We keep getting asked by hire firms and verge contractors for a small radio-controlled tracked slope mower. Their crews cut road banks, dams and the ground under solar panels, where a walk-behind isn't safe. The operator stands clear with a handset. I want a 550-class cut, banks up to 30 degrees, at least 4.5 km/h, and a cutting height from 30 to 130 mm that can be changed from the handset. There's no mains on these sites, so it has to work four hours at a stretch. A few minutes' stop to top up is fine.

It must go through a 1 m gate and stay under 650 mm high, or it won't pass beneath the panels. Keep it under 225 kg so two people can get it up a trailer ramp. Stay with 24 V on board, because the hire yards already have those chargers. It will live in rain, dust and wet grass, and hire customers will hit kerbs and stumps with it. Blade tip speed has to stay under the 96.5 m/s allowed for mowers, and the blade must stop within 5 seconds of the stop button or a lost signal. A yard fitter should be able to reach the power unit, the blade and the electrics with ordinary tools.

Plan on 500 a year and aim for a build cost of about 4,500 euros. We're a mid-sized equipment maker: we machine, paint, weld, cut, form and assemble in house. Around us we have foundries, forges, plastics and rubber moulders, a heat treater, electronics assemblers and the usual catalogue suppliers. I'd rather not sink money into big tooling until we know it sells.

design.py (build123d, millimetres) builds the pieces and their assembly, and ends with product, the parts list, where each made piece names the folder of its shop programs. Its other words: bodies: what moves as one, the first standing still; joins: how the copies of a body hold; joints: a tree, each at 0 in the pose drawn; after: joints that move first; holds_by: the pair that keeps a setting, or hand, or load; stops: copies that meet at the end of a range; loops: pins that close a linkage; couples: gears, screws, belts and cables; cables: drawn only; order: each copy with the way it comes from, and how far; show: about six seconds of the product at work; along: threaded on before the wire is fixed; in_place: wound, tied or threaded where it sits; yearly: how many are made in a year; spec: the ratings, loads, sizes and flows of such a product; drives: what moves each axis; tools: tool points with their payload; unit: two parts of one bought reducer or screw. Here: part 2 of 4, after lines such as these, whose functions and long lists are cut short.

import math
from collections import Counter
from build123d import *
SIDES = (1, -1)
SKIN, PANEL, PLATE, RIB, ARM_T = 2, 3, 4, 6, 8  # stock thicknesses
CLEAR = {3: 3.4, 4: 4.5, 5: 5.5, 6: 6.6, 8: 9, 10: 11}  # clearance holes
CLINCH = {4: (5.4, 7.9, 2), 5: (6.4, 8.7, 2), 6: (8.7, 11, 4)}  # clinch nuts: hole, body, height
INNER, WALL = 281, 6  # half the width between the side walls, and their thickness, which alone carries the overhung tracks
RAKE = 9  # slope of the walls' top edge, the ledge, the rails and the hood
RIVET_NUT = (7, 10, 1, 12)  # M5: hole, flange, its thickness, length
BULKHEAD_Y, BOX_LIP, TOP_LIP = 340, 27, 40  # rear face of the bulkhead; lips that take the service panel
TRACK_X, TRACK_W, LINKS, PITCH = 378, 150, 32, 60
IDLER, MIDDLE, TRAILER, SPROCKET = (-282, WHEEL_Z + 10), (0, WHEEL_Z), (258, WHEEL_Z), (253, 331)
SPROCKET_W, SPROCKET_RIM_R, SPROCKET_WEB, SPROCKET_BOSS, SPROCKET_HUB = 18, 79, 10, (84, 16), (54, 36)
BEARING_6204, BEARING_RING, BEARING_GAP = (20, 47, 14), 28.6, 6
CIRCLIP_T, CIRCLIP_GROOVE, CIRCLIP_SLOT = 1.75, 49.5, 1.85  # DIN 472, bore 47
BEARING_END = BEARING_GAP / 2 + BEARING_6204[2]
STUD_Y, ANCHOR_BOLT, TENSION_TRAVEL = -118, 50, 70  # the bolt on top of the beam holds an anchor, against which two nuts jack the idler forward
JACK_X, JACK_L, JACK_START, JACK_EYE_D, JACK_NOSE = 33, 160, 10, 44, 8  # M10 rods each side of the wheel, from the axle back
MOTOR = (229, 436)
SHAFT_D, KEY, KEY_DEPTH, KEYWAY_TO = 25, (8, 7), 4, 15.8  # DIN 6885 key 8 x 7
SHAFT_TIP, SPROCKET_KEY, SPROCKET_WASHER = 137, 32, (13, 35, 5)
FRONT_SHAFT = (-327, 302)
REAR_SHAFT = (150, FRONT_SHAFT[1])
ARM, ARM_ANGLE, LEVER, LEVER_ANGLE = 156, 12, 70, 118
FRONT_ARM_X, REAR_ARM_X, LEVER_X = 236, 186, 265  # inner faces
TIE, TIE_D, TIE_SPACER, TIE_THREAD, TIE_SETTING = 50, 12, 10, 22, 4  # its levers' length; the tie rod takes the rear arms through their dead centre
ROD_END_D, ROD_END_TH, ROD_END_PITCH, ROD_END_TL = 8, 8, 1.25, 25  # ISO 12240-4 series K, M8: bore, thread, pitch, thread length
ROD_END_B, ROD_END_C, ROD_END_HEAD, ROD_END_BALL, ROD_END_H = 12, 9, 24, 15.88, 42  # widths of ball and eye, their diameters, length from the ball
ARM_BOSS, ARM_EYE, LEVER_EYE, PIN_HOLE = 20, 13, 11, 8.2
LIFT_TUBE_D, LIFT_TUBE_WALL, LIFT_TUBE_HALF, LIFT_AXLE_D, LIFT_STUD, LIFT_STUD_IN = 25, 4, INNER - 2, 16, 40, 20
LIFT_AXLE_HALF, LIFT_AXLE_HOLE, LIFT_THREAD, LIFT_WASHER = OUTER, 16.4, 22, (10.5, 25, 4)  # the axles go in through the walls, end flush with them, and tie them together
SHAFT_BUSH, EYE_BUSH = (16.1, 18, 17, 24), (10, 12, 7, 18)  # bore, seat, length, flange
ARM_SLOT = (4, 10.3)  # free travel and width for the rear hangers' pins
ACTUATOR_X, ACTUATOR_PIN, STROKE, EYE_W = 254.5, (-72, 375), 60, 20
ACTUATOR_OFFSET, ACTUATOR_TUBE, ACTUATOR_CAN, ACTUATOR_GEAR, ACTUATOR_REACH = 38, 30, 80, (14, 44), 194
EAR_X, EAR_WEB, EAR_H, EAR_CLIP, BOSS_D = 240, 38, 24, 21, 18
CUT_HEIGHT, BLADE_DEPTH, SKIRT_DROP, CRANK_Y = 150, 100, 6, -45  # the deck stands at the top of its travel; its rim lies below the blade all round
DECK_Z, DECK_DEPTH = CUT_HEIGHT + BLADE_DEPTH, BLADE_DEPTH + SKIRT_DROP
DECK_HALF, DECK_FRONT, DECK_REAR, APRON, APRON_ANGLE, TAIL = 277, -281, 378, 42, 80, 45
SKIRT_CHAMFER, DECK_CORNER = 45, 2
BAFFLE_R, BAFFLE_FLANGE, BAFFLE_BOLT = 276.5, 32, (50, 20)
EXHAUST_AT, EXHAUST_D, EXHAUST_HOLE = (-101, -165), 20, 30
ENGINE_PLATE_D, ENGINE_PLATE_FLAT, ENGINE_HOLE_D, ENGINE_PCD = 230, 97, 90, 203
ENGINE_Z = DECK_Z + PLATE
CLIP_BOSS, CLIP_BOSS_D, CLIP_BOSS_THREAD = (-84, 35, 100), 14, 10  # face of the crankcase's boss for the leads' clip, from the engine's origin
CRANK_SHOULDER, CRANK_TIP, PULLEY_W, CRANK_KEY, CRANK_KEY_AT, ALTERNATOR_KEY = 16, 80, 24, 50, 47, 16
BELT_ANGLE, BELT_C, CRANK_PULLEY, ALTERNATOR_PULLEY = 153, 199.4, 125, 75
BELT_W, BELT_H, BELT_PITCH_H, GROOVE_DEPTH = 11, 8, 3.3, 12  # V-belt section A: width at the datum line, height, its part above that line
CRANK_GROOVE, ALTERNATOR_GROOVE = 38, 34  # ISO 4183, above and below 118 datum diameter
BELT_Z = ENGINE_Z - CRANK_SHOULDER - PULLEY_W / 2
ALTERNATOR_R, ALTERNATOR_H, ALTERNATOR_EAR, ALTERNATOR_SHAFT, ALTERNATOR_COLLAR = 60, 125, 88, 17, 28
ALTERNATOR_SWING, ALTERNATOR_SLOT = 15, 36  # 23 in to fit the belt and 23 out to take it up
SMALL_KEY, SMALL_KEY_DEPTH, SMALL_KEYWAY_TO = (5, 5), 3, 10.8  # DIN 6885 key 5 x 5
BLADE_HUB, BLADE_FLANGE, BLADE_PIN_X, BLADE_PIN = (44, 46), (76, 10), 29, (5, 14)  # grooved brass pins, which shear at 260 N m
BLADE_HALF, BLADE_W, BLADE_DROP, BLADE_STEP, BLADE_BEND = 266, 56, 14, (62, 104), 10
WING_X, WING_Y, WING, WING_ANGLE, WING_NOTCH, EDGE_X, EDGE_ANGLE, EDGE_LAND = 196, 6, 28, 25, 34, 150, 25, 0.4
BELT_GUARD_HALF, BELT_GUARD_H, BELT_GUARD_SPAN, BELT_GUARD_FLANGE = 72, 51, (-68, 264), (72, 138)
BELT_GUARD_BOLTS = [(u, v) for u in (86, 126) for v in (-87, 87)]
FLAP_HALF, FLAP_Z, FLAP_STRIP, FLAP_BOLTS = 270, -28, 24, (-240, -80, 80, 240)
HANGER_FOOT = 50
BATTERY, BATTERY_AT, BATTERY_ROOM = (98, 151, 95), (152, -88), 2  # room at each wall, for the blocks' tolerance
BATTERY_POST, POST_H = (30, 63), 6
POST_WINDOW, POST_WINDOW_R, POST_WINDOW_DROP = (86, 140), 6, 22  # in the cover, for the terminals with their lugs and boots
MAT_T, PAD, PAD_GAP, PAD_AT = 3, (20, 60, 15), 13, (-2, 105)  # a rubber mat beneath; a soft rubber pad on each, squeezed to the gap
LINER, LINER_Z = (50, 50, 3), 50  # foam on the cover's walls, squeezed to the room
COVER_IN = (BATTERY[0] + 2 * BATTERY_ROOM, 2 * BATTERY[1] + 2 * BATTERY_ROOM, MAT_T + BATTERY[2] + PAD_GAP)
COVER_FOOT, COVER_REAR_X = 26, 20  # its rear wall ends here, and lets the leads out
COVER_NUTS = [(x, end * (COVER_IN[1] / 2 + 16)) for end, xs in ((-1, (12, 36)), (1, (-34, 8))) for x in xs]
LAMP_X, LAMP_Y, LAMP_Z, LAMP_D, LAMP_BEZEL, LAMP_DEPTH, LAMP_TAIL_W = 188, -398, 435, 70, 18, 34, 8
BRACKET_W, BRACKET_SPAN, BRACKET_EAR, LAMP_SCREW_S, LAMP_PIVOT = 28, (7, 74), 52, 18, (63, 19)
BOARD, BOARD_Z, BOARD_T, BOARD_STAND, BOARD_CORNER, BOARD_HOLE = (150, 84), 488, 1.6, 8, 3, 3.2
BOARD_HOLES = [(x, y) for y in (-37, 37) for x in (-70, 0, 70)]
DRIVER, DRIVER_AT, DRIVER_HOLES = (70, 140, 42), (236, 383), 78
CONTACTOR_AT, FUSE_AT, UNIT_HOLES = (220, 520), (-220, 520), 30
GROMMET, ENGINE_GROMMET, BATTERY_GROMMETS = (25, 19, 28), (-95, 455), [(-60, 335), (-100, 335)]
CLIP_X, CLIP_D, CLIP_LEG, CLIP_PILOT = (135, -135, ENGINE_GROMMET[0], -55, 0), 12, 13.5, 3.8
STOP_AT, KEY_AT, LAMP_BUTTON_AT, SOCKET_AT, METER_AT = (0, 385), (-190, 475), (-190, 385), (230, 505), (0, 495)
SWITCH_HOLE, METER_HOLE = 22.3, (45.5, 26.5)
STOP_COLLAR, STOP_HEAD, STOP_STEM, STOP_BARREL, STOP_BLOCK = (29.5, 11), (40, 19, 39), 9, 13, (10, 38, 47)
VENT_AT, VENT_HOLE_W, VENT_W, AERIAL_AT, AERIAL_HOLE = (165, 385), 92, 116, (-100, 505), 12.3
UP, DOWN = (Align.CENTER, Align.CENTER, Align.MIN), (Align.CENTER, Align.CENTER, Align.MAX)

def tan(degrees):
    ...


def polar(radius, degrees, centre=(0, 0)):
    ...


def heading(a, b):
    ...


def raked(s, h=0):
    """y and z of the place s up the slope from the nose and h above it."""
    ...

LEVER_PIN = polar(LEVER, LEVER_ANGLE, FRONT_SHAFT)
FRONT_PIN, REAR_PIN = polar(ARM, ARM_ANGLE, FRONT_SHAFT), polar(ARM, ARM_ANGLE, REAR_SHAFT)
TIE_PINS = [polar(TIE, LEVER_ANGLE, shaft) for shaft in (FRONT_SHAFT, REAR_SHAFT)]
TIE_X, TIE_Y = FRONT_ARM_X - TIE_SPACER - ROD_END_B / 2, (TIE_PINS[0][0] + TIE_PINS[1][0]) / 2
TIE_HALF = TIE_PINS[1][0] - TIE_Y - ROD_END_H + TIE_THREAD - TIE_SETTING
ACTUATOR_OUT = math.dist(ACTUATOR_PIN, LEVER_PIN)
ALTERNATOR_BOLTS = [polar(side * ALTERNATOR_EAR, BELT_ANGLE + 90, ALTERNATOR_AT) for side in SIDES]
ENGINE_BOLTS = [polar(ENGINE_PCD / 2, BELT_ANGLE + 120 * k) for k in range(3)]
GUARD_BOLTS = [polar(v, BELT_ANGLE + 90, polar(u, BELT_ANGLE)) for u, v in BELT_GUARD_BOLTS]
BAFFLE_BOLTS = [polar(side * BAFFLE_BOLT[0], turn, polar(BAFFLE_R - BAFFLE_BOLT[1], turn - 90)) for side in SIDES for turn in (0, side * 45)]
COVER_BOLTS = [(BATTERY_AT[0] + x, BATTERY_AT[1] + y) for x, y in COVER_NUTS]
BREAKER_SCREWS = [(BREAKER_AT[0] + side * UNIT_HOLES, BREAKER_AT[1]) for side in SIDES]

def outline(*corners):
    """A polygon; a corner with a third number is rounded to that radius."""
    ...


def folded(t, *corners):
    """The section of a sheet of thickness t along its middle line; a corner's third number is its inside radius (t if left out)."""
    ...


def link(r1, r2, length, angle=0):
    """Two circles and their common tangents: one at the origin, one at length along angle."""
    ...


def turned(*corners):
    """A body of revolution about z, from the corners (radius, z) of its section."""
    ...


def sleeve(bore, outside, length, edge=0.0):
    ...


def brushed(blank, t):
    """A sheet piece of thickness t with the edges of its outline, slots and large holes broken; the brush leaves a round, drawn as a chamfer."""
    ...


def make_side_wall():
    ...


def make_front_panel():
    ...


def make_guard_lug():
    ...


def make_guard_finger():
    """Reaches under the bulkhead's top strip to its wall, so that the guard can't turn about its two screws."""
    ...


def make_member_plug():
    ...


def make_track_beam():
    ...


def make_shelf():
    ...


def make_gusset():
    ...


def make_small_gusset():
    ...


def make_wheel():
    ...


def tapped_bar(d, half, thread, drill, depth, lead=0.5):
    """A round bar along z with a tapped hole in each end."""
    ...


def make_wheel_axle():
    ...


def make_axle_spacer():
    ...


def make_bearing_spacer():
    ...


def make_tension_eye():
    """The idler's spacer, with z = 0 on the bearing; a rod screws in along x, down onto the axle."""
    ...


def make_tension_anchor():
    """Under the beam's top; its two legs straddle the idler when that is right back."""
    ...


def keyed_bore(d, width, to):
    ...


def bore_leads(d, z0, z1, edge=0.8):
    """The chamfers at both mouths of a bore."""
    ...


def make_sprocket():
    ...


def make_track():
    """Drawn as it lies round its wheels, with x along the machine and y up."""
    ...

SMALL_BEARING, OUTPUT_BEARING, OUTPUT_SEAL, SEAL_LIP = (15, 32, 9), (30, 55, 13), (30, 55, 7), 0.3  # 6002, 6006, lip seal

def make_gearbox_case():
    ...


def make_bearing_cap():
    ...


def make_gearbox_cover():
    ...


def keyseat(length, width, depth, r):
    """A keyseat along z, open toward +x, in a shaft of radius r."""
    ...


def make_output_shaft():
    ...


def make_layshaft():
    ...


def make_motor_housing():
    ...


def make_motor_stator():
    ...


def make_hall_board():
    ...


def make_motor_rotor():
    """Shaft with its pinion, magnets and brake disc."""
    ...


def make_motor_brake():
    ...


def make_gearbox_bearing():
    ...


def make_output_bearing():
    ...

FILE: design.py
def make_output_seal():
    """Its open side faces the oil, at z = 0; the sealing lip and the dust lip bear on the shaft."""
    r, rim, w = OUTPUT_SEAL[0] / 2 - SEAL_LIP, OUTPUT_SEAL[1] / 2, OUTPUT_SEAL[2]
    return turned((rim, 0), (rim, w), (r, w - 0.3), (r + 1.8, w - 2), (r, 2), (r + 1.6, 0.4), (r + 3, 0.4), (r + 2.6, w - 2), (rim - 2.4, w - 2), (rim - 2.4, 0))


# Deck lift. Arms and levers lie about their shaft's axis, as they stand with the deck up.
def make_lift_tube():
    with BuildPart() as tube:
        Cylinder(LIFT_TUBE_D / 2, 2 * LIFT_TUBE_HALF)
        Hole(LIFT_TUBE_D / 2 - LIFT_TUBE_WALL)
        with Locations(Location((0, 0, LIFT_TUBE_HALF)), Location((0, 0, -LIFT_TUBE_HALF), (180, 0, 0))):
            Cylinder(SHAFT_BUSH[1] / 2, SHAFT_BUSH[2] + 1, align=DOWN, mode=Mode.SUBTRACT)
            Cone(SHAFT_BUSH[1] / 2, SHAFT_BUSH[1] / 2 + 0.5, 0.5, align=DOWN, mode=Mode.SUBTRACT)
    return tube.part


def make_lift_axle():
    return tapped_bar(LIFT_AXLE_D, LIFT_AXLE_HALF, 10, 8.5, LIFT_THREAD, 1)


def lift_plate(*arms):
    """Arms from one boss; each is its length, angle, eye radius and hole."""
    with BuildPart() as plate:
        with BuildSketch():
            for length, angle, eye, _ in arms:
                add(link(ARM_BOSS, eye, length, angle))
        extrude(amount=ARM_T)
        Hole(LIFT_TUBE_D / 2 + 0.15)
        for length, angle, _, hole in arms:
            with Locations(polar(length, angle)):
                Hole(hole / 2)
    return plate.part


def make_bell_crank():
    with BuildPart() as crank:
        add(lift_plate((ARM, ARM_ANGLE, ARM_EYE, EYE_BUSH[1]), (LEVER, LEVER_ANGLE, LEVER_EYE, PIN_HOLE)))
        with Locations(polar(TIE, LEVER_ANGLE)):
            Hole(8 / 2)  # M8, for the tie rod
    return crank.part


def make_tie_lever():
    return lift_plate((TIE, LEVER_ANGLE, ARM_EYE, 8))  # tapped M8


def make_tie_rod():
    return tapped_bar(TIE_D, TIE_HALF, 8, 6.8, TIE_THREAD)  # half a turn of a rod end levels the deck by 2


def make_rod_end_body():
    with BuildPart() as body:
        with Locations(Location((0, 0, 0), (90, 0, 0))):
            Cylinder(ROD_END_HEAD / 2, ROD_END_C)
        fillet(body.edges().filter_by(GeomType.CIRCLE), ROD_END_C * 0.15)
        with BuildSketch(Plane.XZ):  # half of the neck and stud, turned about z
            with BuildLine():
                Polyline((0, -ROD_END_BALL / 4 - ROD_END_HEAD / 4), (ROD_END_TH * 0.58, -ROD_END_BALL / 4 - ROD_END_HEAD / 4), (ROD_END_TH * 0.56, -ROD_END_HEAD / 2 - ROD_END_PITCH), (ROD_END_TH / 2, ROD_END_TL - ROD_END_H), (ROD_END_TH / 2, ROD_END_PITCH - ROD_END_H), (ROD_END_TH / 2 - ROD_END_PITCH * 0.7, -ROD_END_H), (0, -ROD_END_H), close=True)
            make_face()
        revolve(axis=Axis.Z)
        with Locations(Location((0, ROD_END_C / 2, 0), (90, 0, 0)), Location((0, -ROD_END_C / 2, 0), (90, 0, 0))):
            Cylinder(ROD_END_BALL * 0.35 + ROD_END_HEAD * 0.15, ROD_END_C * 0.1, mode=Mode.SUBTRACT)  # the race lies a little below the eye's faces
        Sphere(ROD_END_BALL / 2 + 0.03, mode=Mode.SUBTRACT)
    return body.part


def make_rod_end_ball():
    with BuildPart() as ball:
        Sphere(ROD_END_BALL / 2)
        Box(ROD_END_BALL, ROD_END_B, ROD_END_BALL, mode=Mode.INTERSECT)
        with Locations(Location((0, 0, 0), (90, 0, 0))):
            Cylinder(ROD_END_D / 2, ROD_END_B, mode=Mode.SUBTRACT)
    return ball.part


def make_lift_arm():
    """Its eye is a slot, so that the tie rod alone sets the rear shaft and the deck can't bind against it."""
    with BuildPart() as arm:
        add(lift_plate((ARM, ARM_ANGLE, ARM_EYE + ARM_SLOT[0] / 2, ARM_SLOT[1])))
        with BuildSketch():
            with Locations(polar(ARM, ARM_ANGLE)):
                SlotCenterToCenter(*ARM_SLOT, rotation=ARM_ANGLE)
        extrude(amount=ARM_T, mode=Mode.SUBTRACT)
    return arm.part


def make_lift_lever():
    return lift_plate((LEVER, LEVER_ANGLE, LEVER_EYE, 6))  # tapped M6


def make_actuator_ear():
    """About the actuator's rear pin, with x toward the wall."""
    reach = INNER - EAR_X
    with BuildPart() as ear:
        extrude(folded(PLATE, (PLATE / 2, -EAR_H), (PLATE / 2, EAR_WEB), (reach, EAR_WEB)), EAR_H / 2, both=True)
        with BuildSketch(Plane.YZ):
            with Locations((EAR_WEB, 0)):
                SlotCenterToCenter(2 * EAR_WEB, EAR_H)
            Circle(PIN_HOLE / 2, mode=Mode.SUBTRACT)
            with Locations((EAR_CLIP, 0)):
                Circle(CLEAR[5] / 2, mode=Mode.SUBTRACT)  # for a cable clip
        extrude(amount=reach, mode=Mode.INTERSECT)
    return ear.part


def make_actuator_boss():
    return sleeve(6, BOSS_D, INNER - LEVER_X, 0.5)  # tapped M6


def make_hanger():
    """About its pin."""
    drop = FRONT_PIN[1] - DECK_Z
    with BuildPart() as hanger:
        with BuildSketch():
            Circle(ARM_EYE)
            add(outline((-ARM_EYE, 0), (-HANGER_FOOT / 2, -drop), (HANGER_FOOT / 2, -drop), (ARM_EYE, 0)))
        extrude(amount=ARM_T)
        Hole(8 / 2)  # M8
    return hanger.part


# Bought actuator, drawn run out: its rear pin lies along z at the origin, the rod points along x, the motor lies at +y.
def make_actuator_housing():
    back, front = ACTUATOR_GEAR
    with BuildPart() as housing:
        with BuildSketch(Plane.YZ.offset(back)):
            with Locations((ACTUATOR_OFFSET / 2, 0)):
                SlotCenterToCenter(ACTUATOR_OFFSET, 42)
        extrude(amount=front - back)
        fillet(housing.edges().group_by(Axis.X)[0] + housing.edges().group_by(Axis.X)[-1], 2.5)
        with BuildSketch(Plane.YZ.offset(front)):
            RectangleRounded(ACTUATOR_TUBE, ACTUATOR_TUBE, 6)
        extrude(amount=ACTUATOR_REACH - front)
        with BuildSketch(Plane.YZ.offset(ACTUATOR_REACH)):
            with GridLocations(ACTUATOR_TUBE - 9, ACTUATOR_TUBE - 9, 2, 2):
                Circle(2.5)  # screws of the wiper cap
        extrude(amount=1.5)
        with BuildSketch():
            Circle(EYE_W / 2)
            Rectangle(back + 1, EYE_W, align=(Align.MIN, Align.CENTER))
            Circle(8.1 / 2, mode=Mode.SUBTRACT)
        extrude(amount=EYE_W / 2, both=True)
        with BuildSketch(Plane.YZ.offset(front - 2)):
            Circle(EYE_W / 2 + 0.1)
        extrude(amount=ACTUATOR_REACH, mode=Mode.SUBTRACT)
        add(make_actuator_motor(), mode=Mode.SUBTRACT)
    return housing.part


def make_actuator_motor():
    with BuildPart() as motor:
        with Locations(Location((ACTUATOR_GEAR[1], ACTUATOR_OFFSET, 0), (0, 90, 0))):
            add(turned((0, -8), (16, -8), (16, -4), (12, -4), (12, 0), (19, 0), (19, ACTUATOR_CAN, 2), (7, ACTUATOR_CAN), (6, ACTUATOR_CAN + 3), (0, ACTUATOR_CAN + 3)))
    return motor.part


def make_actuator_rod():
    with BuildPart() as rod:
        with BuildSketch(Plane.YZ.offset(ACTUATOR_GEAR[1] - 2 + STROKE)):
            Circle(EYE_W / 2)
        extrude(amount=ACTUATOR_OUT + EYE_W / 2 - ACTUATOR_GEAR[1] + 2 - STROKE)
        chamfer(rod.edges().group_by(Axis.X)[-1], 2)
        with Locations((ACTUATOR_OUT, 0)):
            Hole(8.1 / 2)
    return rod.part


# Deck. Its origin is on the crankshaft's axis, in the top face.
def deck_blank():
    top, side, rim = -PANEL / 2, DECK_HALF - PANEL / 2, 2 * PANEL
    flat_front, flat_rear = DECK_FRONT + 1.5 * PANEL * tan(APRON_ANGLE / 2), DECK_REAR - rim
    with BuildPart() as deck:
        with BuildSketch(Plane.XZ.offset(-flat_front - DECK_CORNER)):  # top and skirts
            add(folded(PANEL, (-side, -DECK_DEPTH), (-side, top), (side, top), (side, -DECK_DEPTH)))
        extrude(amount=flat_front - flat_rear + 2 * DECK_CORNER)
        chamfer(deck.edges().filter_by(Axis.X).group_by(Axis.Z)[0].group_by(Axis.Y)[0], SKIRT_CHAMFER)
        with Locations((0, (flat_front + flat_rear) / 2)):
            Box(2 * (DECK_HALF - rim), flat_rear - flat_front, PANEL, align=DOWN)
        with BuildSketch(Plane.YZ):  # front apron and tail
            add(folded(PANEL, polar(APRON, 180 + APRON_ANGLE, (DECK_FRONT, top)), (DECK_FRONT, top), (DECK_REAR - PANEL / 2, top), (DECK_REAR - PANEL / 2, -TAIL)))
        extrude(amount=DECK_HALF - rim - DECK_CORNER, both=True)
        with BuildSketch():
            Circle(ENGINE_HOLE_D / 2)
            with Locations(EXHAUST_AT):
                Circle(EXHAUST_HOLE / 2)
            with Locations(*ENGINE_BOLTS, ALTERNATOR_BOLTS[0]):
                Circle(CLEAR[8] / 2)
            for radius, width in ((ALTERNATOR_EAR, ALTERNATOR_SLOT), (2 * ALTERNATOR_EAR, CLEAR[8])):  # the alternator swings here to tension its belt
                SlotArc(Edge.make_circle(radius, Plane(ALTERNATOR_BOLTS[0]), BELT_ANGLE - 90 - ALTERNATOR_SWING, BELT_ANGLE - 90 + ALTERNATOR_SWING), width)
            for d, places in ((CLINCH[6][0], GUARD_BOLTS + BAFFLE_BOLTS), (CLEAR[6], COVER_BOLTS), (CLINCH[5][0], BREAKER_SCREWS)):
                with Locations(*places):
                    Circle(d / 2)
        extrude(amount=-PANEL, mode=Mode.SUBTRACT)
        with Locations(*[Location((x, DECK_REAR, FLAP_Z), (90, 0, 0)) for x in FLAP_BOLTS]):
            Cylinder(CLINCH[6][0] / 2, 2 * PANEL, mode=Mode.SUBTRACT)
    return deck.part


def make_deck():
    return brushed(deck_blank(), PANEL)


def baffle_blank():
    """Closes the blade's chamber from skirt to skirt and down to their edge, props them, and meets a kerb before the blade does."""
    corner, end, top = BAFFLE_R * tan(22.5), DECK_HALF - PANEL - PLATE / 2, -PANEL - PLATE / 2
    rim, half = top - 2 * PLATE, [(corner, -BAFFLE_R), (end, end - corner - BAFFLE_R)]
    flanges = [(0, 0, 4 * BAFFLE_BOLT[0] - 20), *[(side * 45, side * BAFFLE_BOLT[0], 2 * BAFFLE_BOLT[0] - 10) for side in SIDES]]  # turn, middle, length
    with BuildPart() as baffle:
        with BuildSketch(Plane.XY.offset(-DECK_DEPTH)):
            add(folded(PLATE, *[(-x, y) for x, y in half[::-1]], *half))
        extrude(amount=DECK_DEPTH + rim)
        for turn, middle, length in flanges:
            with BuildSketch(Plane.YZ.rotated((0, 0, turn)).offset(middle)):
                add(folded(PLATE, (-BAFFLE_R, rim), (-BAFFLE_R, top), (BAFFLE_FLANGE - BAFFLE_R, top)))
            extrude(amount=length / 2, both=True)
        with Locations(*BAFFLE_BOLTS):
            Hole(7.5 / 2)
    return baffle.part


def make_baffle():
    return brushed(baffle_blank(), PLATE)


def make_battery_cover():
    """About the middle of the pair; bolted down, it squeezes the pads onto the batteries. It is open over their posts, so that no earthed steel can touch them."""
    side, end, top = (COVER_IN[0] + SKIN) / 2, (COVER_IN[1] + SKIN) / 2, COVER_IN[2] + SKIN / 2
    with BuildPart() as cover:
        with BuildSketch(Plane.XZ):
            add(folded(SKIN, (-side, 1), (-side, top), (side, top), (side, 1)))
        extrude(amount=end - 2 * SKIN, both=True)
        for sign, last in ((-1, side - 2 * SKIN), (1, COVER_REAR_X)):
            with BuildSketch(Plane.YZ.offset(2 * SKIN - side)):
                add(folded(SKIN, (0, top), (sign * end, top), (sign * end, SKIN / 2), (sign * (end + COVER_FOOT), SKIN / 2)))
            extrude(amount=last + side - 2 * SKIN)
        with BuildSketch(Plane.XY.offset(COVER_IN[2])):
            RectangleRounded(*POST_WINDOW, POST_WINDOW_R)
        extrude(amount=SKIN, mode=Mode.SUBTRACT)
        with BuildSketch(Plane.YZ):  # the window runs on through the outer bend, beside the plus lug
            with Locations((0, COVER_IN[2] + SKIN)):
                RectangleRounded(POST_WINDOW[1], 2 * POST_WINDOW_DROP, POST_WINDOW_R)
        extrude(amount=side + SKIN, mode=Mode.SUBTRACT)
        with Locations(*COVER_NUTS):
            Hole(CLINCH[6][0] / 2)
    return cover.part


def make_battery_mat():
    with BuildPart() as mat:
        with BuildSketch():
            RectangleRounded(COVER_IN[0] - 0.6, COVER_IN[1] - 0.6, 4)
        extrude(amount=MAT_T)
    return mat.part


def make_battery_pad():
    with BuildPart() as pad:
        Box(*PAD, align=DOWN)
    return pad.part


def make_battery_liner():
    with BuildPart() as liner:
        Box(*LINER, align=UP)
    return liner.part


def make_engine_plate():
    with BuildPart() as plate:
        Cylinder(ENGINE_PLATE_D / 2, PLATE, align=UP)
        split(bisect_by=Plane.YZ.offset(ENGINE_PLATE_FLAT), keep=Keep.BOTTOM)  # room for the batteries
        Hole(ENGINE_HOLE_D / 2)
        with Locations(*ENGINE_BOLTS):
            Hole(CLEAR[8] / 2)
    return plate.part


def make_belt_guard():
    """A tray along x from the crankshaft toward the alternator, close under the deck's top; water leaves by its corners."""
    side, top, floor, tip = BELT_GUARD_HALF - SKIN / 2, -SKIN / 2, SKIN / 2 - BELT_GUARD_H, BELT_GUARD_HALF + 26
    (near, far), (first, last), rim = BELT_GUARD_SPAN, BELT_GUARD_FLANGE, -0.5
    with BuildPart() as guard:
        with BuildSketch(Plane.YZ.offset(near)):
            add(folded(SKIN, (-side, rim), (-side, floor), (side, floor), (side, rim)))
        extrude(amount=far - near)
        with Locations(((first + last) / 2, 0)):  # reliefs beside the flanges
            Box(last - first + 3 * SKIN, 2 * tip, 3 * SKIN, align=DOWN, mode=Mode.SUBTRACT)
        with BuildSketch(Plane.YZ.offset(first)):
            add(folded(SKIN, (-tip, top), (-side, top), (-side, floor), (side, floor), (side, top), (tip, top)))
        extrude(amount=last - first)
        with BuildSketch(Plane.XZ):  # end walls
            add(folded(SKIN, (near - 2 * SKIN, rim), (near - 2 * SKIN, floor), (far + 2 * SKIN, floor), (far + 2 * SKIN, rim)))
        extrude(amount=BELT_GUARD_HALF - 2.5 * SKIN, both=True)
        Hole(BLADE_HUB[0] / 2 + 2)
        with Locations(*BELT_GUARD_BOLTS):
            Hole(7.5 / 2)
    return guard.part


def make_rear_flap():
    with BuildPart() as flap:
        with BuildSketch():
            with Locations((0, (FLAP_Z + FLAP_STRIP / 2 - DECK_DEPTH) / 2)):
                RectangleRounded(2 * FLAP_HALF, DECK_DEPTH + FLAP_Z + FLAP_STRIP / 2, 4)
        extrude(amount=PANEL)
        with Locations(*[(x, FLAP_Z) for x in FLAP_BOLTS]):
            Hole(CLEAR[6] / 2)
    return flap.part


def flap_strip_blank():
    with BuildPart() as strip:
        with BuildSketch():
            RectangleRounded(2 * FLAP_HALF, FLAP_STRIP, 4)
        extrude(amount=PANEL)
        with Locations(*[(x, 0) for x in FLAP_BOLTS]):
            Hole(CLEAR[6] / 2)
    return strip.part


def make_flap_strip():
    return brushed(flap_strip_blank(), PANEL)


def groove_half_width(depth, angle):
    """At that depth under a pulley's rim."""
    return BELT_W / 2 + (BELT_PITCH_H - depth) * tan(angle / 2)


def pulley(pitch, angle, bore, key, keyway_to):
    rim, half = pitch / 2 + BELT_PITCH_H, PULLEY_W / 2
    side = [(0, half), (rim - 1, half), (rim, half - 1), (rim, groove_half_width(0, angle)), (rim - GROOVE_DEPTH, groove_half_width(GROOVE_DEPTH, angle))]
    with BuildPart() as wheel:
        add(turned(*side, *[(r, -z) for r, z in side[::-1]]))
        extrude(keyed_bore(bore, key, keyway_to), half, both=True, mode=Mode.SUBTRACT)
        add(bore_leads(bore, -half, half), mode=Mode.SUBTRACT)
    return wheel.part


def make_crank_pulley():
    return pulley(CRANK_PULLEY, CRANK_GROOVE, SHAFT_D, KEY[0], KEYWAY_TO)


def make_alternator_pulley():
    return pulley(ALTERNATOR_PULLEY, ALTERNATOR_GROOVE, ALTERNATOR_SHAFT, SMALL_KEY[0], SMALL_KEYWAY_TO)


def make_blade_hub():
    """The blade's seat lies on z = 0."""
    neck, flange, top = BLADE_HUB[0] / 2, BLADE_FLANGE[0] / 2, BLADE_HUB[1]
    with BuildPart() as hub:
        add(turned((0, 0), (flange - 1, 0), (flange, 1), (flange, BLADE_FLANGE[1]), (neck, BLADE_FLANGE[1], 2), (neck, top - 1), (neck - 1, top), (0, top)))
        extrude(keyed_bore(SHAFT_D, KEY[0], KEYWAY_TO), top, mode=Mode.SUBTRACT)
        add(bore_leads(SHAFT_D, 0, top), mode=Mode.SUBTRACT)
        with GridLocations(2 * BLADE_PIN_X, 0, 2, 1):
            Hole(BLADE_PIN[0] / 2)
    return hub.part

def blade_blank():
    """The cutting plane is z = 0; seen from above it turns clockwise."""
    low, high, half = PLATE / 2, BLADE_DROP + PLATE / 2, BLADE_W / 2
    run = [(BLADE_STEP[0], high, BLADE_BEND), (BLADE_STEP[1], low, BLADE_BEND), (WING_X, low)]
    with BuildPart() as end:
        with BuildSketch(Plane.YZ.offset(WING_X)):
            add(folded(PLATE, (-half, low), (WING_Y, low, BLADE_BEND), polar(WING, WING_ANGLE, (WING_Y, low))))
        extrude(amount=BLADE_HALF - WING_X)
    with BuildPart() as blade:
        with BuildSketch(Plane.XZ):
            add(folded(PLATE, *[(-c[0], *c[1:]) for c in run[::-1]], *run))
        extrude(amount=half, both=True)
        with BuildSketch():
            with PolarLocations(0, 2):  # relief inboard of each wing
                add(outline((WING_X - WING_NOTCH - 24, half + 1), (WING_X - WING_NOTCH / 2 - 6, WING_Y - 6, 12), (WING_X, WING_Y - 6, 3), (WING_X, half + 1)))
        extrude(amount=PLATE, mode=Mode.SUBTRACT)
        with PolarLocations(0, 2):
            add(end.part)
        Hole(10.3 / 2)
        with GridLocations(2 * BLADE_PIN_X, 0, 2, 1):
            Hole(BLADE_PIN[0] / 2 + 0.15)
    return blade.part


def make_blade():
    half = BLADE_W / 2
    with BuildPart() as bevel:
        with BuildSketch(Plane.YZ.offset(EDGE_X)):
            add(outline((-half, EDGE_LAND), (-half + PLATE / tan(EDGE_ANGLE), PLATE + EDGE_LAND), (-half, PLATE + EDGE_LAND)))
        extrude(amount=BLADE_HALF - EDGE_X)
    with BuildPart() as blade:
        add(blade_blank())
        with PolarLocations(0, 2):
            add(bevel.part, mode=Mode.SUBTRACT)
    return blade.part


# Bought engine. Its origin is on the crankshaft's axis, in the mounting face.
SHROUD_R, SHROUD_Z, CRANKCASE_R, ENGINE_FOOT, TANK_Z = 128, (124, 182), 84, 14, (113, 180)


def make_engine():
    with BuildPart() as engine:
        with BuildSketch():
            Circle(CRANKCASE_R + 4)
            for bolt in ENGINE_BOLTS:
                add(link(30, 12, ENGINE_PCD / 2, heading((0, 0), bolt)))
        extrude(amount=ENGINE_FOOT)
        Cylinder(CRANKCASE_R, SHROUD_Z[0], align=UP)
        with Locations(Location(CLIP_BOSS, (0, 90, 0))):
            Cylinder(CLIP_BOSS_D / 2, 2 * CLIP_BOSS_THREAD, align=UP)
            Cylinder(5 / 2, CLIP_BOSS_THREAD, align=UP, mode=Mode.SUBTRACT)  # M5
        with Locations((0, 0, -PLATE)):
            Cylinder(ENGINE_HOLE_D / 2 - 0.5, PLATE, align=UP)  # pilot
        with Locations((0, -120, 74)):  # cylinder with its fins, and the valve cover
            Box(72, 130, 72)
            with GridLocations(0, 9, 1, 10):
                Box(96, 3, 92)
            with Locations((0, -77)):
                Box(64, 24, 62)
        with Locations((0, 0, 14)):
            Cylinder(CRANKCASE_R - 6, SHROUD_Z[0] - 28, align=UP, mode=Mode.SUBTRACT)
        with Locations(Location((0, -120, 74), (90, 0, 0))):
            Cylinder(32, 100, mode=Mode.SUBTRACT)
        Hole(15.03)
        with Locations(*ENGINE_BOLTS):
            Cylinder(8 / 2, ENGINE_FOOT, align=UP, mode=Mode.SUBTRACT)  # M8
    return engine.part


def make_crankshaft():
    r, top = SHAFT_D / 2 - 0.01, SHROUD_Z[0]
    with BuildPart() as shaft:
        add(turned((5, -CRANK_TIP), (r - 1, -CRANK_TIP), (r, 1 - CRANK_TIP), (r, -CRANK_SHOULDER), (15, -CRANK_SHOULDER), (15, 14.2), (22, 14.2), (22, 44), (52, 44), (52, 60), (15, 60), (15, 88), (52, 88), (52, 104), (22, 104), (22, top - 14.2), (15, top - 14.2), (15, top + 8), (88, top + 8), (88, top + 34), (0, top + 34), (0, 34 - CRANK_TIP), (5, 34 - CRANK_TIP)))  # with webs and flywheel
        with Locations((0, 0, -CRANK_KEY_AT)):
            add(keyseat(CRANK_KEY, KEY[0], KEY_DEPTH, SHAFT_D / 2), mode=Mode.SUBTRACT)
    return shaft.part


def make_engine_shroud():
    foot, top = SHROUD_Z
    with BuildPart() as shroud:
        with BuildSketch(Plane.XY.offset(foot)):
            Circle(SHROUD_R)
            with Locations((-5, -110)):
                RectangleRounded(110, 180, 22)
        extrude(amount=top - foot - 14)
        fillet(shroud.edges().group_by(Axis.Z)[-1], 12)
        add(turned((0, foot), (104, foot), (104, top - 14), (96, top), (78, top), (70, top + 20, 8), (0, top + 20)))  # fan cover
        with Locations((0, 0, foot)):
            Cylinder(94, top - foot - 6, align=UP, mode=Mode.SUBTRACT)
            Cylinder(66, top - foot + 16, align=UP, mode=Mode.SUBTRACT)
            Cylinder(CRANKCASE_R + 14, 4, align=UP)
            Cylinder(CRANKCASE_R - 10, 4, align=UP, mode=Mode.SUBTRACT)
        with BuildSketch(Plane.XY.offset(top + 16)):
            with PolarLocations(44, 18):
                SlotOverall(32, 6)  # air inlet
        extrude(amount=4, mode=Mode.SUBTRACT)
    return shroud.part


def make_air_cleaner():
    with BuildPart() as cleaner:
        with BuildSketch(Plane.XY.offset(TANK_Z[0])):
            with Locations((129, -125)):
                RectangleRounded(150, 190, 62)
        extrude(amount=TANK_Z[1] - TANK_Z[0])
        fillet(cleaner.edges().group_by(Axis.Z)[-1], 36)
        with BuildSketch(Plane.XY.offset(TANK_Z[0] + 16)):
            with Locations((129, -125)):
                RectangleRounded(158, 198, 66)  # seam of the lid
        extrude(amount=5)
        Cylinder(SHROUD_R, 200, align=UP, mode=Mode.SUBTRACT)
    return cleaner.part


def make_fuel_tank():
    with BuildPart() as tank:
        with BuildSketch(Plane.XY.offset(TANK_Z[0])):
            add(outline((70, -14), (203, -14, 24), (203, 154, 36), (10, 154, 24), (10, 70)))
        extrude(amount=TANK_Z[1] - TANK_Z[0])
        fillet(tank.edges().group_by(Axis.Z)[-1], 12)
        Cylinder(SHROUD_R, 200, align=UP, mode=Mode.SUBTRACT)
        with Locations((156, 114, 180)):
            add(turned((0, 0), (26, 0), (26, 12), (33, 12), (33, 32, 4), (0, 32)))  # filler neck and cap
        with Locations(Location((200, 37, 160), (0, 90, 0))):
            add(turned((0, 0), (26, 0), (24, 7, 3), (6, 7), (5, 10), (0, 10)))  # fuel filter's cover and screw
    return tank.part


def make_silencer():
    with BuildPart() as silencer:
        with Locations((-101, -150, 76)):
            Box(92, 116, 84)
        fillet(silencer.edges(), 14)
        with Locations(Location((-95, -130, 76), (0, 90, 0))):
            Cylinder(14, 47, align=UP)  # flange on the cylinder
        with Locations((*EXHAUST_AT, -14)):
            add(sleeve(EXHAUST_D - 3, EXHAUST_D, 48))  # tail pipe, through the deck into the blade's draught, which cools the gas
    return silencer.part


STARTER_AT, BRAKE_AT = polar(CRANKCASE_R + 28, 104), polar(CRANKCASE_R + 20, 200)


def make_starter_motor():
    with BuildPart() as starter:
        with Locations((*STARTER_AT, 22)):
            Cylinder(28, SHROUD_Z[0] - 22, align=UP)
        chamfer(starter.edges().group_by(Axis.Z)[0], 4)
    return starter.part


def make_flywheel_brake():
    """The solenoid that holds the brake's pad off the flywheel; a spring sets it when the current is cut, and a switch on it then earths the ignition."""
    with BuildPart() as brake:
        with Locations((*BRAKE_AT, SHROUD_Z[0])):
            Cylinder(20, 56, align=DOWN)
        chamfer(brake.edges().group_by(Axis.Z)[0], 3)
    return brake.part


# Bought alternator, with its ears along y and its origin in the mounting face
def make_alternator():
    with BuildPart() as case:
        with BuildSketch():
            for angle in (90, 270):
                add(link(40, 12, ALTERNATOR_EAR, angle))
        extrude(amount=12)
        add(turned((0, 0), (ALTERNATOR_R, 0), (ALTERNATOR_R, ALTERNATOR_H, 14), (0, ALTERNATOR_H)))
        add(turned((0, 0), (10.03, 0), (10.03, 16), (54, 16), (54, 34), (45, 34), (45, 76), (54, 76), (54, 100), (10.03, 100), (10.03, 114), (0, 114)), mode=Mode.SUBTRACT)
        with Locations((0, 0, 25), (0, 0, 88)), PolarLocations(ALTERNATOR_R - 3, 16):
            Box(10, 8, 14, mode=Mode.SUBTRACT)  # vents
        with GridLocations(0, 2 * ALTERNATOR_EAR, 1, 2):
            Hole(CLEAR[8] / 2)
    return case.part


ALTERNATOR_SHOULDER = BELT_Z + PULLEY_W / 2 - DECK_Z


def make_alternator_rotor():
    r, tip = ALTERNATOR_SHAFT / 2 - 0.01, ALTERNATOR_SHOULDER - PULLEY_W + 1
    with BuildPart() as rotor:
        add(turned((4, tip), (r - 0.5, tip), (r, tip + 0.5), (r, ALTERNATOR_SHOULDER), (ALTERNATOR_COLLAR / 2, ALTERNATOR_SHOULDER), (ALTERNATOR_COLLAR / 2, -1), (10, -1), (10, 16.2), (16, 16.2), (16, 34), (44.5, 34), (44.5, 76), (16, 76), (16, 99.8), (10, 99.8), (10, 112), (0, 112), (0, tip + 22), (4, tip + 22)))
        with Locations((0, 0, ALTERNATOR_SHOULDER - PULLEY_W / 2)):
            add(keyseat(ALTERNATOR_KEY, SMALL_KEY[0], SMALL_KEY_DEPTH, ALTERNATOR_SHAFT / 2), mode=Mode.SUBTRACT)
    return rotor.part


def make_v_belt():
    top, foot = BELT_PITCH_H, BELT_PITCH_H - BELT_H
    wide, narrow = groove_half_width(0, CRANK_GROOVE), groove_half_width(BELT_H, CRANK_GROOVE)  # it closes further round the small pulley
    lean = math.degrees(math.acos((CRANK_PULLEY - ALTERNATOR_PULLEY) / 2 / BELT_C))
    with BuildPart() as belt:
        with BuildSketch(Plane(polar(CRANK_PULLEY / 2, lean), polar(1, lean), polar(1, lean + 90))):
            add(outline((top, -wide), (top, wide), (foot, narrow), (foot, -narrow)))
        sweep(path=link(CRANK_PULLEY / 2, ALTERNATOR_PULLEY / 2, BELT_C).wire())
    return belt.part


# Lamps. The bought lamp shines along z from its front face, with y up.
LAMP_TAIL = (raked(*LAMP_PIVOT)[0] - LAMP_Y, raked(*LAMP_PIVOT)[1] - LAMP_Z)  # its tilting bolt, behind and below the lens's middle
LAMP_CUPS = [polar(9, 90 + 120 * k) for k in range(3)] + [polar(22.5, 90 + 40 * k + 20) for k in range(9)]


def make_lamp_body():
    r = LAMP_D / 2
    with BuildPart() as body:
        add(turned((0, -LAMP_DEPTH), (22, -LAMP_DEPTH), (22, -LAMP_BEZEL), (r, -LAMP_BEZEL), (r, 0, 1), (r - 3, 0), (r - 3, -2), (r - 1.5, -2), (r - 1.5, -10), (0, -10)))
        with BuildSketch(Plane.XY.offset(-LAMP_DEPTH)):
            with PolarLocations(r - 9, 12):
                Rectangle(12, 2.5)
            with PolarLocations(r - 3, 12):
                Rectangle(2.5, 7)
        extrude(amount=LAMP_DEPTH - LAMP_BEZEL)
        with BuildSketch(Plane.YZ.offset(BRACKET_W / 2 + PANEL - LAMP_TAIL_W)):  # tail for the tilting bolt
            with Locations((LAMP_TAIL[1], -LAMP_TAIL[0])):
                add(link(7, 7, 29, heading((LAMP_TAIL[1], -LAMP_TAIL[0]), (-8, 2 - LAMP_DEPTH))))
                Circle(CLEAR[5] / 2, mode=Mode.SUBTRACT)
        extrude(amount=LAMP_TAIL_W)
    return body.part


def make_lamp_lens():
    with BuildPart() as lens:
        Cylinder(LAMP_D / 2 - 3, 10, align=DOWN)
        with Locations((0, 0, -2)):
            Cylinder(LAMP_D / 2 - 1.5, 8, align=DOWN)  # rim under the bezel
        with Locations(*LAMP_CUPS):
            Cone(2.5, 7.3, 3, align=DOWN, mode=Mode.SUBTRACT)  # one cup over each diode
    return lens.part


def make_lamp_bracket():
    """On the ledge, with y up the slope from the nose."""
    front, rear = BRACKET_SPAN
    ear, head = BRACKET_W / 2 + 1.5 * PANEL, LAMP_PIVOT[1] + 9
    with BuildPart() as bracket:
        with BuildSketch(Plane.XZ.offset(-rear)):
            add(folded(PANEL, (BRACKET_W / 4, PANEL / 2), (ear, PANEL / 2), (ear, head)))
        extrude(amount=rear - BRACKET_EAR)
        fillet(bracket.edges().filter_by(Axis.X).group_by(Axis.Z)[-1], 8)
        with BuildSketch():
            add(outline((-BRACKET_W / 2, front, 8), (BRACKET_W / 2 - PANEL, front, 8), (BRACKET_W / 2 - PANEL, rear), (-BRACKET_W / 2, rear, 4)))
            with Locations((0, LAMP_SCREW_S)):
                Circle(CLEAR[6] / 2, mode=Mode.SUBTRACT)
            with Locations((0, 34), (0, 50)):
                SlotOverall(11, 5, rotation=90, mode=Mode.SUBTRACT)
        extrude(amount=PANEL)
        with Locations(Location((ear, *LAMP_PIVOT), (0, 90, 0))):
            Cylinder(CLEAR[5] / 2, PANEL, mode=Mode.SUBTRACT)
    return bracket.part


# Electrics. Units on the bulkhead and the service panel stand on z = 0 with y up.
def make_control_board():
    with BuildPart() as board:
        with BuildSketch():
            RectangleRounded(*BOARD, BOARD_CORNER)
        extrude(amount=BOARD_T)
        with Locations(*BOARD_HOLES):
            Hole(BOARD_HOLE / 2)
    return board.part


def make_battery():
    """Both posts are at its +y end."""
    with BuildPart() as battery:
        Box(*BATTERY, align=UP)
        fillet(battery.edges(), 3)
        with Locations((0, BATTERY_POST[1], BATTERY[2])), GridLocations(2 * BATTERY_POST[0], 0, 2, 1):
            Cylinder(6, POST_H, align=UP)
    return battery.part


def make_motor_driver():
    with BuildPart() as driver:
        Box(DRIVER[0], 2 * DRIVER_HOLES + 14, PANEL, align=UP)
        Box(*DRIVER, align=UP)
        with Locations((0, -34, DRIVER[2])), GridLocations(8, 0, 8, 1):
            Box(4.5, 74, 24, mode=Mode.SUBTRACT)  # between the fins
        with GridLocations(0, 2 * DRIVER_HOLES, 1, 2):
            Hole(CLEAR[5] / 2)
    return driver.part


def footed(body):
    """A small unit on a foot with two screw holes."""
    with BuildPart() as unit:
        with BuildSketch():
            SlotCenterToCenter(2 * UNIT_HOLES, 16)
        extrude(amount=PANEL)
        add(body)
        with GridLocations(2 * UNIT_HOLES, 0, 2, 1):
            Hole(CLEAR[5] / 2)
    return unit.part


def relay_can(d, height):
    with BuildPart() as can:
        add(turned((0, 0), (d / 2, 0), (d / 2, height, 3), (0, height)))
        with Locations((0, 0, height)), GridLocations(0, d / 2, 1, 2):
            Cylinder(4, 12, align=UP)  # terminal studs
    return footed(can.part)


def make_contactor():
    return relay_can(44, 52)


def make_starter_solenoid():
    return relay_can(40, 34)


def make_fuse_block():
    with BuildPart() as block:
        Box(46, 80, 24, align=UP)
        fillet(block.edges().filter_by(Axis.Z), 4)
        with Locations((0, 0, 24)), GridLocations(0, 15, 1, 5):
            Box(18, 11, 6, align=UP)  # fuse links
            with GridLocations(30, 0, 2, 1):
                Cylinder(2.5, 10, align=UP)
    return footed(block.part)


def small_case(width, height, depth):
    with BuildPart() as case:
        Box(width, height, depth, align=UP)
        fillet(case.edges().filter_by(Axis.Z), 3)
    return case.part


def make_receiver():
    return footed(small_case(46, 28, 16))


def make_tilt_sensor():
    return footed(small_case(40, 28, 14))


def make_lift_driver():
    return footed(small_case(46, 70, 24))


def make_earth_bar():
    with BuildPart() as bar:
        Box(46, 50, 6, align=UP)
        with Locations((0, 0, 6)), GridLocations(24, 26, 2, 2):
            Cylinder(4, 16, align=UP)  # studs
    return footed(bar.part)


def make_breaker():
    with BuildPart() as breaker:
        add(small_case(46, 48, 26))
        with Locations((0, 0, 26)):
            with GridLocations(26, 0, 2, 1):
                Cylinder(4, 12, align=UP)  # studs
            with Locations((0, 17)):
                Box(30, 6, 8, align=UP)  # lever
    return footed(breaker.part)


def make_aerial():
    return turned((0, -14), (6, -14), (6, 0), (22, 0), (20, 16, 5), (0, 16))


def make_vent():
    """Louvres that shed the rain, over a filter mat."""
    half = VENT_HOLE_W / 2
    with BuildPart() as vent:
        add(small_case(VENT_W, VENT_W, 8))
        Box(VENT_HOLE_W - 0.4, VENT_HOLE_W - 0.4, 16, align=DOWN)
        with BuildSketch(Plane.YZ):
            with GridLocations(12, 0, 8, 1):
                add(outline((-6, 8), (1, 8), (6, 1), (-1, 1)))
        extrude(amount=half, both=True, mode=Mode.SUBTRACT)
        with BuildSketch(Plane.XZ):  # snap barbs
            add(outline((half + 0.5, -SKIN), (half - 1, -10), (1 - half, -10), (-half - 0.5, -SKIN)))
        extrude(amount=8, both=True)
    return vent.part


def panel_unit(*front):
    """A unit for a 22 mm panel hole: the section of its front, on a threaded barrel."""
    return turned((0, -38), (10, -38), (10, -16), (11, -16), (11, 0), *front)


def make_stop_body():
    with BuildPart() as body:
        Cylinder(STOP_COLLAR[0] / 2, STOP_COLLAR[1], align=UP)
        fillet(body.edges().group_by(Axis.Z)[-1], 1.2)
        Cylinder(11, STOP_BARREL, align=DOWN)
        with Locations((0, 0, STOP_COLLAR[1])):
            Cylinder(STOP_STEM + 0.15, 12, mode=Mode.SUBTRACT)  # the head's stem slides here
    return body.part


def make_stop_head():
    d, height, rise = STOP_HEAD
    with BuildPart() as head:
        with Locations((0, 0, rise)):
            Cylinder(d / 2, height, align=DOWN)
        fillet(head.edges().group_by(Axis.Z)[-1], height / 2)
        fillet(head.edges().group_by(Axis.Z)[0], 1.5)
        with Locations((0, 0, STOP_COLLAR[1] - 0.8)):
            Cylinder(STOP_STEM, rise - STOP_COLLAR[1] - 2, align=UP)
        with BuildSketch(Plane.XY.offset(rise)):  # arrows that show the way to turn
            for angle in (0, 120, 240):
                SlotArc(CenterArc((0, 0), 7.6, angle, 60), 1.4)
                with Locations(Location(polar(7.6, angle), angle + 30)):
                    RegularPolygon(2.8, 3)
        extrude(amount=-0.7, mode=Mode.SUBTRACT)
    return head.part


def make_stop_ring():
    with BuildPart() as ring:
        with Locations((0, 0, -SKIN)):
            Cylinder(14.5, 6, align=DOWN)
            with PolarLocations(14.5, 12):
                Cylinder(1.45, 6, align=DOWN, mode=Mode.SUBTRACT)
        Hole(11)
    return ring.part


def make_stop_contacts():
    width, length, deep = STOP_BLOCK
    with BuildPart() as contacts:
        with Locations((0, 0, -STOP_BARREL)):
            Box(STOP_COLLAR[0], STOP_COLLAR[0], 6, align=DOWN)  # coupling on the body's end
        fillet(contacts.edges().filter_by(Axis.Z), 2)
        with Locations((0, 0, -deep)):
            with GridLocations(width, 0, 2, 1):
                Box(width - 0.3, length, deep - STOP_BARREL - 6, align=UP)
            with Locations((0, 0, 8)), GridLocations(width, length, 2, 2):
                Box(4.5, 12, 4.5, mode=Mode.SUBTRACT)  # the wire goes in at the block's end
            with GridLocations(width, length - 10, 2, 2):
                Cylinder(3.25, 6, mode=Mode.SUBTRACT)
                with Locations((0, 0, 1)):
                    Cylinder(2.75, 2.4, align=UP)  # terminal screw
                    Box(5.5, 1, 1.6, mode=Mode.SUBTRACT)
    return contacts.part


def make_key_switch():
    with BuildPart() as switch:
        add(panel_unit((15, 0), (15, 7.5), (13.5, 9), (9.5, 9), (9.5, 10.5), (0, 10.5)))
        with BuildSketch(Plane.YZ):
            with Locations((0, 16)):
                Rectangle(8, 14)
            with Locations((0, 32)):
                RectangleRounded(24, 20, 7)
        extrude(amount=1, both=True)
    return switch.part


def make_lamp_button():
    return panel_unit((12.5, 0), (12.5, 1.2), (11.7, 2), (8.5, 2), (8.5, 2.5), (0, 2.5))


def make_charging_socket():
    return panel_unit((15, 0), (15, 3), (13, 3), (13, 12, 2), (0, 12))  # with its cap on


def make_panel_nut():
    with BuildPart() as nut:
        with BuildSketch():
            RegularPolygon(13.5, 6, major_radius=False)
            Circle(11, mode=Mode.SUBTRACT)
        extrude(amount=4)
    return nut.part


def make_voltmeter():
    with BuildPart() as meter:
        Box(48, 29, 2.5, align=UP)
        Box(METER_HOLE[0] - 0.4, METER_HOLE[1] - 0.4, 20, align=DOWN)
        with Locations((0, 0, 2.5)):
            Box(38, 18, 1, mode=Mode.SUBTRACT)  # window
        with BuildSketch(Plane.XZ):  # snap barbs
            add(outline((METER_HOLE[0] / 2 + 0.5, -SKIN), (METER_HOLE[0] / 2 - 1, -10), (1 - METER_HOLE[0] / 2, -10), (-METER_HOLE[0] / 2 - 0.5, -SKIN)))
        extrude(amount=4, both=True)
    return meter.part


def make_grommet():
    """A snap bushing, slit so that its barbs can spring in."""
    hole, bore, flange = (d / 2 for d in GROMMET)
    with BuildPart() as bushing:
        add(turned((bore, 2, 0.8), (flange, 2, 0.8), (flange, 0), (hole - 0.05, 0), (hole - 0.05, -SKIN), (hole + 0.5, -SKIN), (hole - 0.6, -8), (hole - 1.6, -8), (hole - 1.6, 0), (bore, 0)))
        with PolarLocations(hole, 4):
            Box(6, 2, 8, align=DOWN, mode=Mode.SUBTRACT)
    return bushing.part


def make_cable_clip():
    """The bundle runs along y above x = 0."""
    with BuildPart() as clip:
        with BuildSketch(Plane.XZ):
            with Locations((0, CLIP_D / 2 + 1)):
                Circle(CLIP_D / 2 + 1)
            Rectangle(CLIP_LEG + 6, 2, align=(Align.MIN, Align.MIN))
            with Locations((0, CLIP_D / 2 + 1)):
                Circle(CLIP_D / 2, mode=Mode.SUBTRACT)
        extrude(amount=6, both=True)
        with Locations((CLIP_LEG, 0)):
            Hole(5.3 / 2)
    return clip.part


# Standard parts. A screw bears on z = 0 with its shank toward -z; nuts, washers and bearings stand on z = 0.
HEXAGON = {5: 8, 6: 10, 8: 13, 10: 16, 12: 18}  # across flats


def hexagon(across, height):
    with BuildPart() as prism:
        with BuildSketch():
            RegularPolygon(across / 2, 6, major_radius=False)
        extrude(amount=height)
    return prism.part


def screw(d, length, head, socket=0):
    with BuildPart() as part:
        add(head)
        Cylinder(d / 2, length, align=DOWN)
        if socket:
            with Locations((0, 0, head.bounding_box().max.Z / 2)):
                add(hexagon(socket, d), mode=Mode.SUBTRACT)
    return part.part


def hexagon_bolt(d, length):
    return screw(d, length, hexagon(HEXAGON[d], {10: 6.4}[d]))


def flange_bolt(d, length):
    height, flange = {6: (6.6, 14.2), 8: (8.1, 18)}[d]  # DIN 6921
    return screw(d, length, hexagon(HEXAGON[d], height) + turned((0, 0), (flange / 2, 0), (flange / 2, 1.2), (HEXAGON[d] / 2 - 0.5, 2.4), (0, 2.4)))


def socket_screw(d, length):
    return screw(d, length, Cylinder({5: 8.5, 6: 10}[d] / 2, d, align=UP), d - 1)


def round_head_screw(d, length, head, height):
    return screw(d, length, turned((0, 0), (head / 2, 0), (head / 2, height, height * 0.7), (0, height)), 0.6 * d)


def shoulder_screw(d, length):
    """ISO 7379; the shoulder ends on z = 0."""
    thread, tail, head, height = {8: (6, 11, 13, 5.5), 10: (8, 13, 16, 7)}[d]
    with BuildPart() as part:
        add(turned((0, -tail), (thread / 2, -tail), (thread / 2, 0), (d / 2 - 0.02, 0), (d / 2 - 0.02, length), (head / 2, length), (head / 2, length + height), (0, length + height)))
        with Locations((0, 0, length + height / 2)):
            add(hexagon(d / 2, height), mode=Mode.SUBTRACT)
    return part.part


def nut(d, height, collar=0):
    with BuildPart() as part:
        add(hexagon(HEXAGON[d], height))
        if collar:
            Cylinder(0.46 * HEXAGON[d], height + collar, align=UP)
        Hole(d / 2)
    return part.part


def lock_nut(d):
    return nut(d, *{5: (4.7, 1.5), 6: (5.2, 1.8), 8: (6.8, 2.4), 10: (8.4, 3), 12: (10.8, 3.6)}[d])


def flange_nut(d):
    height, flange = {8: (8, 17.9)}[d]  # DIN 6923; without its teeth
    with BuildPart() as part:
        add(hexagon(HEXAGON[d], height))
        add(turned((0, 0), (flange / 2, 0), (flange / 2, 1.2), (HEXAGON[d] / 2 - 0.5, 2.4), (0, 2.4)))
        Hole(d / 2)
    return part.part


def clinch_nut(d):
    hole, body, height = CLINCH[d]
    return turned((d / 2, -0.9), (hole / 2, -0.9), (hole / 2, 0), (body / 2, 0), (body / 2, height), (d / 2, height))


def make_rivet_nut():
    """Its flange seats on z = 0; the bulge that setting raises inside the tube is left off."""
    hole, flange, t, length = RIVET_NUT
    return turned((2.5, t), (flange / 2, t), (flange / 2, 0), (hole / 2, 0), (hole / 2, -length), (2.5, -length))


def flanged_bush(bore, seat, length, flange):
    """The flange seats on z = 0."""
    return turned((bore / 2, 1), (flange / 2, 1), (flange / 2, 0), (seat / 2, 0), (seat / 2, 1.8 - length), (seat / 2 - 0.45, 1 - length), (bore / 2, 1 - length))


def parallel_key(width, height, length, edge):
    """DIN 6885 A; its underside lies on z = 0, its length along x."""
    with BuildPart() as key:
        with BuildSketch():
            SlotOverall(length, width)
        extrude(amount=height)
        chamfer(key.faces().sort_by(Axis.Z)[0].edges() + key.faces().sort_by(Axis.Z)[-1].edges(), edge)
    return key.part


def make_shear_pin():
    with BuildPart() as pin:
        Cylinder(BLADE_PIN[0] / 2, BLADE_PIN[1], align=UP)
        chamfer(pin.edges().filter_by(GeomType.CIRCLE), 0.5)
    return pin.part


def make_circlip():
    r = CIRCLIP_GROOVE / 2
    with BuildPart() as ring:
        with BuildSketch():
            Circle(r)
            with Locations((0, -0.9)):
                Circle(r - 3.5, mode=Mode.SUBTRACT)
            with Locations((0, 3.6 - r)):
                Rectangle(17, 5.6)
                with GridLocations(12, 0, 2, 1):
                    Circle(1.25, mode=Mode.SUBTRACT)
                Rectangle(7.3, 12, mode=Mode.SUBTRACT)
            Circle(r, mode=Mode.INTERSECT)
        extrude(amount=CIRCLIP_T)
    return ring.part


# Places
def across(x, place=(0, 0), way=1, turn=0):
    """At x and the given y and z, with z along way * X; x points along +Y, turned by turn toward +Z."""
    return Plane((x, *place), (0, *polar(1, turn)), (way, 0, 0)).location


def plate_at(side, x, t, place=(0, 0)):
    """For a flat plate of thickness t whose inner face is x from the middle."""
    return across(x if side > 0 else -x - t, place)


def lengthwise(place, y, way=1):
    """At the given x and z, with z along way * Y and y up."""
    return Plane((place[0], y, place[1]), (-way, 0, 0), (0, way, 0)).location


def on_rake(x, s, h):
    return Location((x, *raked(s, h)), (RAKE, 0, 0))


def on_deck(place=(0, 0), z=DECK_Z, turn=0):
    return Location((place[0], CRANK_Y + place[1], z), (0, 0, turn))


def gearmotor(side, x=0, z=0):
    return across(side * INNER, SPROCKET, side, heading(SPROCKET, MOTOR)) * Pos(x, 0, z)


def wheel_at(side, place, z=0):
    return across(side * TRACK_X, place, side) * Pos(0, 0, z)


def in_keyseat(shaft, depth):
    """For a key on the +x side of a shaft along z."""
    return Location((shaft / 2 - depth, 0, 0), (0, 90, 0))


def actuator(side):
    return across(side * ACTUATOR_X, ACTUATOR_PIN, -1, heading(ACTUATOR_PIN, LEVER_PIN))


def tie_end(k):
    """For the front or the rear rod end, with its stud toward the tie rod."""
    return Plane((TIE_X, *TIE_PINS[k]), (0, 0, 1), (0, 2 * k - 1, 0)).location


def lamp(side):
    return lengthwise((side * LAMP_X, LAMP_Z), LAMP_Y, -1)


FLIP = Rot(180, 0, 0)
WHEELS = [(side, place) for side in SIDES for place in (IDLER, MIDDLE, TRAILER)]
SHAFT_ENDS = [(side, place) for place in (FRONT_SHAFT, REAR_SHAFT) for side in SIDES]
JACKS = [(side, way) for side in SIDES for way in (-1, 1)]
EYES = [(side, x, pin) for x, pin in ((FRONT_ARM_X, FRONT_PIN), (REAR_ARM_X, REAR_PIN)) for side in SIDES]
HANGER_GAP = ARM_T + 1.5  # from an arm's inner face to its hanger; the pin leaves 1.5 each way for the welding
HUB_Z = CUT_HEIGHT + BLADE_DROP + PLATE
BOARD_Y = BULKHEAD_Y - SKIN + BOARD_STAND
EAR_SCREW = (ACTUATOR_PIN[0] + EAR_CLIP, ACTUATOR_PIN[1])
ENGINE_CLIP = (CRANK_Y + CLIP_BOSS[1], ENGINE_Z + CLIP_BOSS[2] + CLIP_LEG)
SWITCHES = (KEY_AT, LAMP_BUTTON_AT, SOCKET_AT)

if __name__ == "__main__":
    side_wall, rivet_nut, guard_lug, member_plug, track_beam, shelf = make_side_wall(), make_rivet_nut(), make_guard_lug(), make_member_plug(), make_track_beam(), make_shelf()
    large_gusset, small_gusset, track, sprocket, wheel, wheel_axle = make_gusset(), make_small_gusset(), make_track(), make_sprocket(), make_wheel(), make_wheel_axle()
    axle_spacer, bearing_spacer, circlip, tension_eye, anchor = make_axle_spacer(), make_bearing_spacer(), make_circlip(), make_tension_eye(), make_tension_anchor()
    inner_ring, outer_ring = sleeve(BEARING_6204[0], BEARING_RING, BEARING_6204[2]), sleeve(BEARING_RING + 0.2, *BEARING_6204[1:], 0.3)
    case, cover, output_shaft, layshaft, housing, stator = make_gearbox_case(), make_gearbox_cover(), make_output_shaft(), make_layshaft(), make_motor_housing(), make_motor_stator()
    hall_board, rotor, brake, small_bearing, output_bearing, output_seal = make_hall_board(), make_motor_rotor(), make_motor_brake(), make_gearbox_bearing(), make_output_bearing(), make_output_seal()
    lift_tube, lift_axle, bell_crank, lift_arm, lift_lever, hanger = make_lift_tube(), make_lift_axle(), make_bell_crank(), make_lift_arm(), make_lift_lever(), make_hanger()
    ear, boss, actuator_housing, actuator_motor, actuator_rod = make_actuator_ear(), make_actuator_boss(), make_actuator_housing(), make_actuator_motor(), make_actuator_rod()
    lamp_body, lamp_lens, lamp_bracket, battery, pad, driver = make_lamp_body(), make_lamp_lens(), make_lamp_bracket(), make_battery(), make_battery_pad(), make_motor_driver()
    grommet, cable_clip, panel_nut, shaft_bush, eye_bush = make_grommet(), make_cable_clip(), make_panel_nut(), flanged_bush(*SHAFT_BUSH), flanged_bush(*EYE_BUSH)
    bolt_6x12, bolt_6x16, bolt_8x20, bolt_8x30 = flange_bolt(6, 12), flange_bolt(6, 16), flange_bolt(8, 20), flange_bolt(8, 30)
    pan_5x10, pan_3x6, tapping_screw = round_head_screw(5, 10, 9.5, 3.7), round_head_screw(3, 6, 5.6, 2.4), round_head_screw(4.8, 9.5, 9.1, 4)
    nut_5, nut_6, nut_8, nut_10, nut_12, jam_8 = lock_nut(5), lock_nut(6), lock_nut(8), lock_nut(10), lock_nut(12), nut(8, 4)
    clinch_5, clinch_6, standoff, washer_6, washer_10, washer_12 = clinch_nut(5), clinch_nut(6), sleeve(3, 4.2, BOARD_STAND), sleeve(6.4, 12, 1.6), sleeve(*LIFT_WASHER), sleeve(*SPROCKET_WASHER)
    member_bolt, anchor_bolt, stud, tension_rod = hexagon_bolt(10, 16), hexagon_bolt(10, ANCHOR_BOLT), Cylinder(5, LIFT_STUD, align=DOWN), Cylinder(5, JACK_L, align=DOWN)
    eye_pin, rod_pin, rear_pin, blade_pin = shoulder_screw(10, 12), shoulder_screw(8, 30), shoulder_screw(8, 25), make_shear_pin()
    sprocket_key, lamp_screw, tilt_screw = parallel_key(*KEY, SPROCKET_KEY, 0.3), socket_screw(6, 20), socket_screw(5, 20)
    rod_end, rod_end_ball, tie_spacer, guard_finger = make_rod_end_body(), make_rod_end_ball(), sleeve(8.4, 14, TIE_SPACER), make_guard_finger()
    button_5x12, pan_5x16, bearing_cap, liner = round_head_screw(5, 12, 9.5, 2.75), round_head_screw(5, 16, 9.5, 3.7), make_bearing_cap(), make_battery_liner()

    hub_face, bearing_feet = TRACK_X + SPROCKET_HUB[1] / 2, (-BEARING_END, BEARING_GAP / 2)
    assembly = Compound(children=[
        *[plate_at(side, INNER, WALL) * side_wall for side in SIDES],  # Side wall
        Location() * make_front_panel(),  # Front panel-1
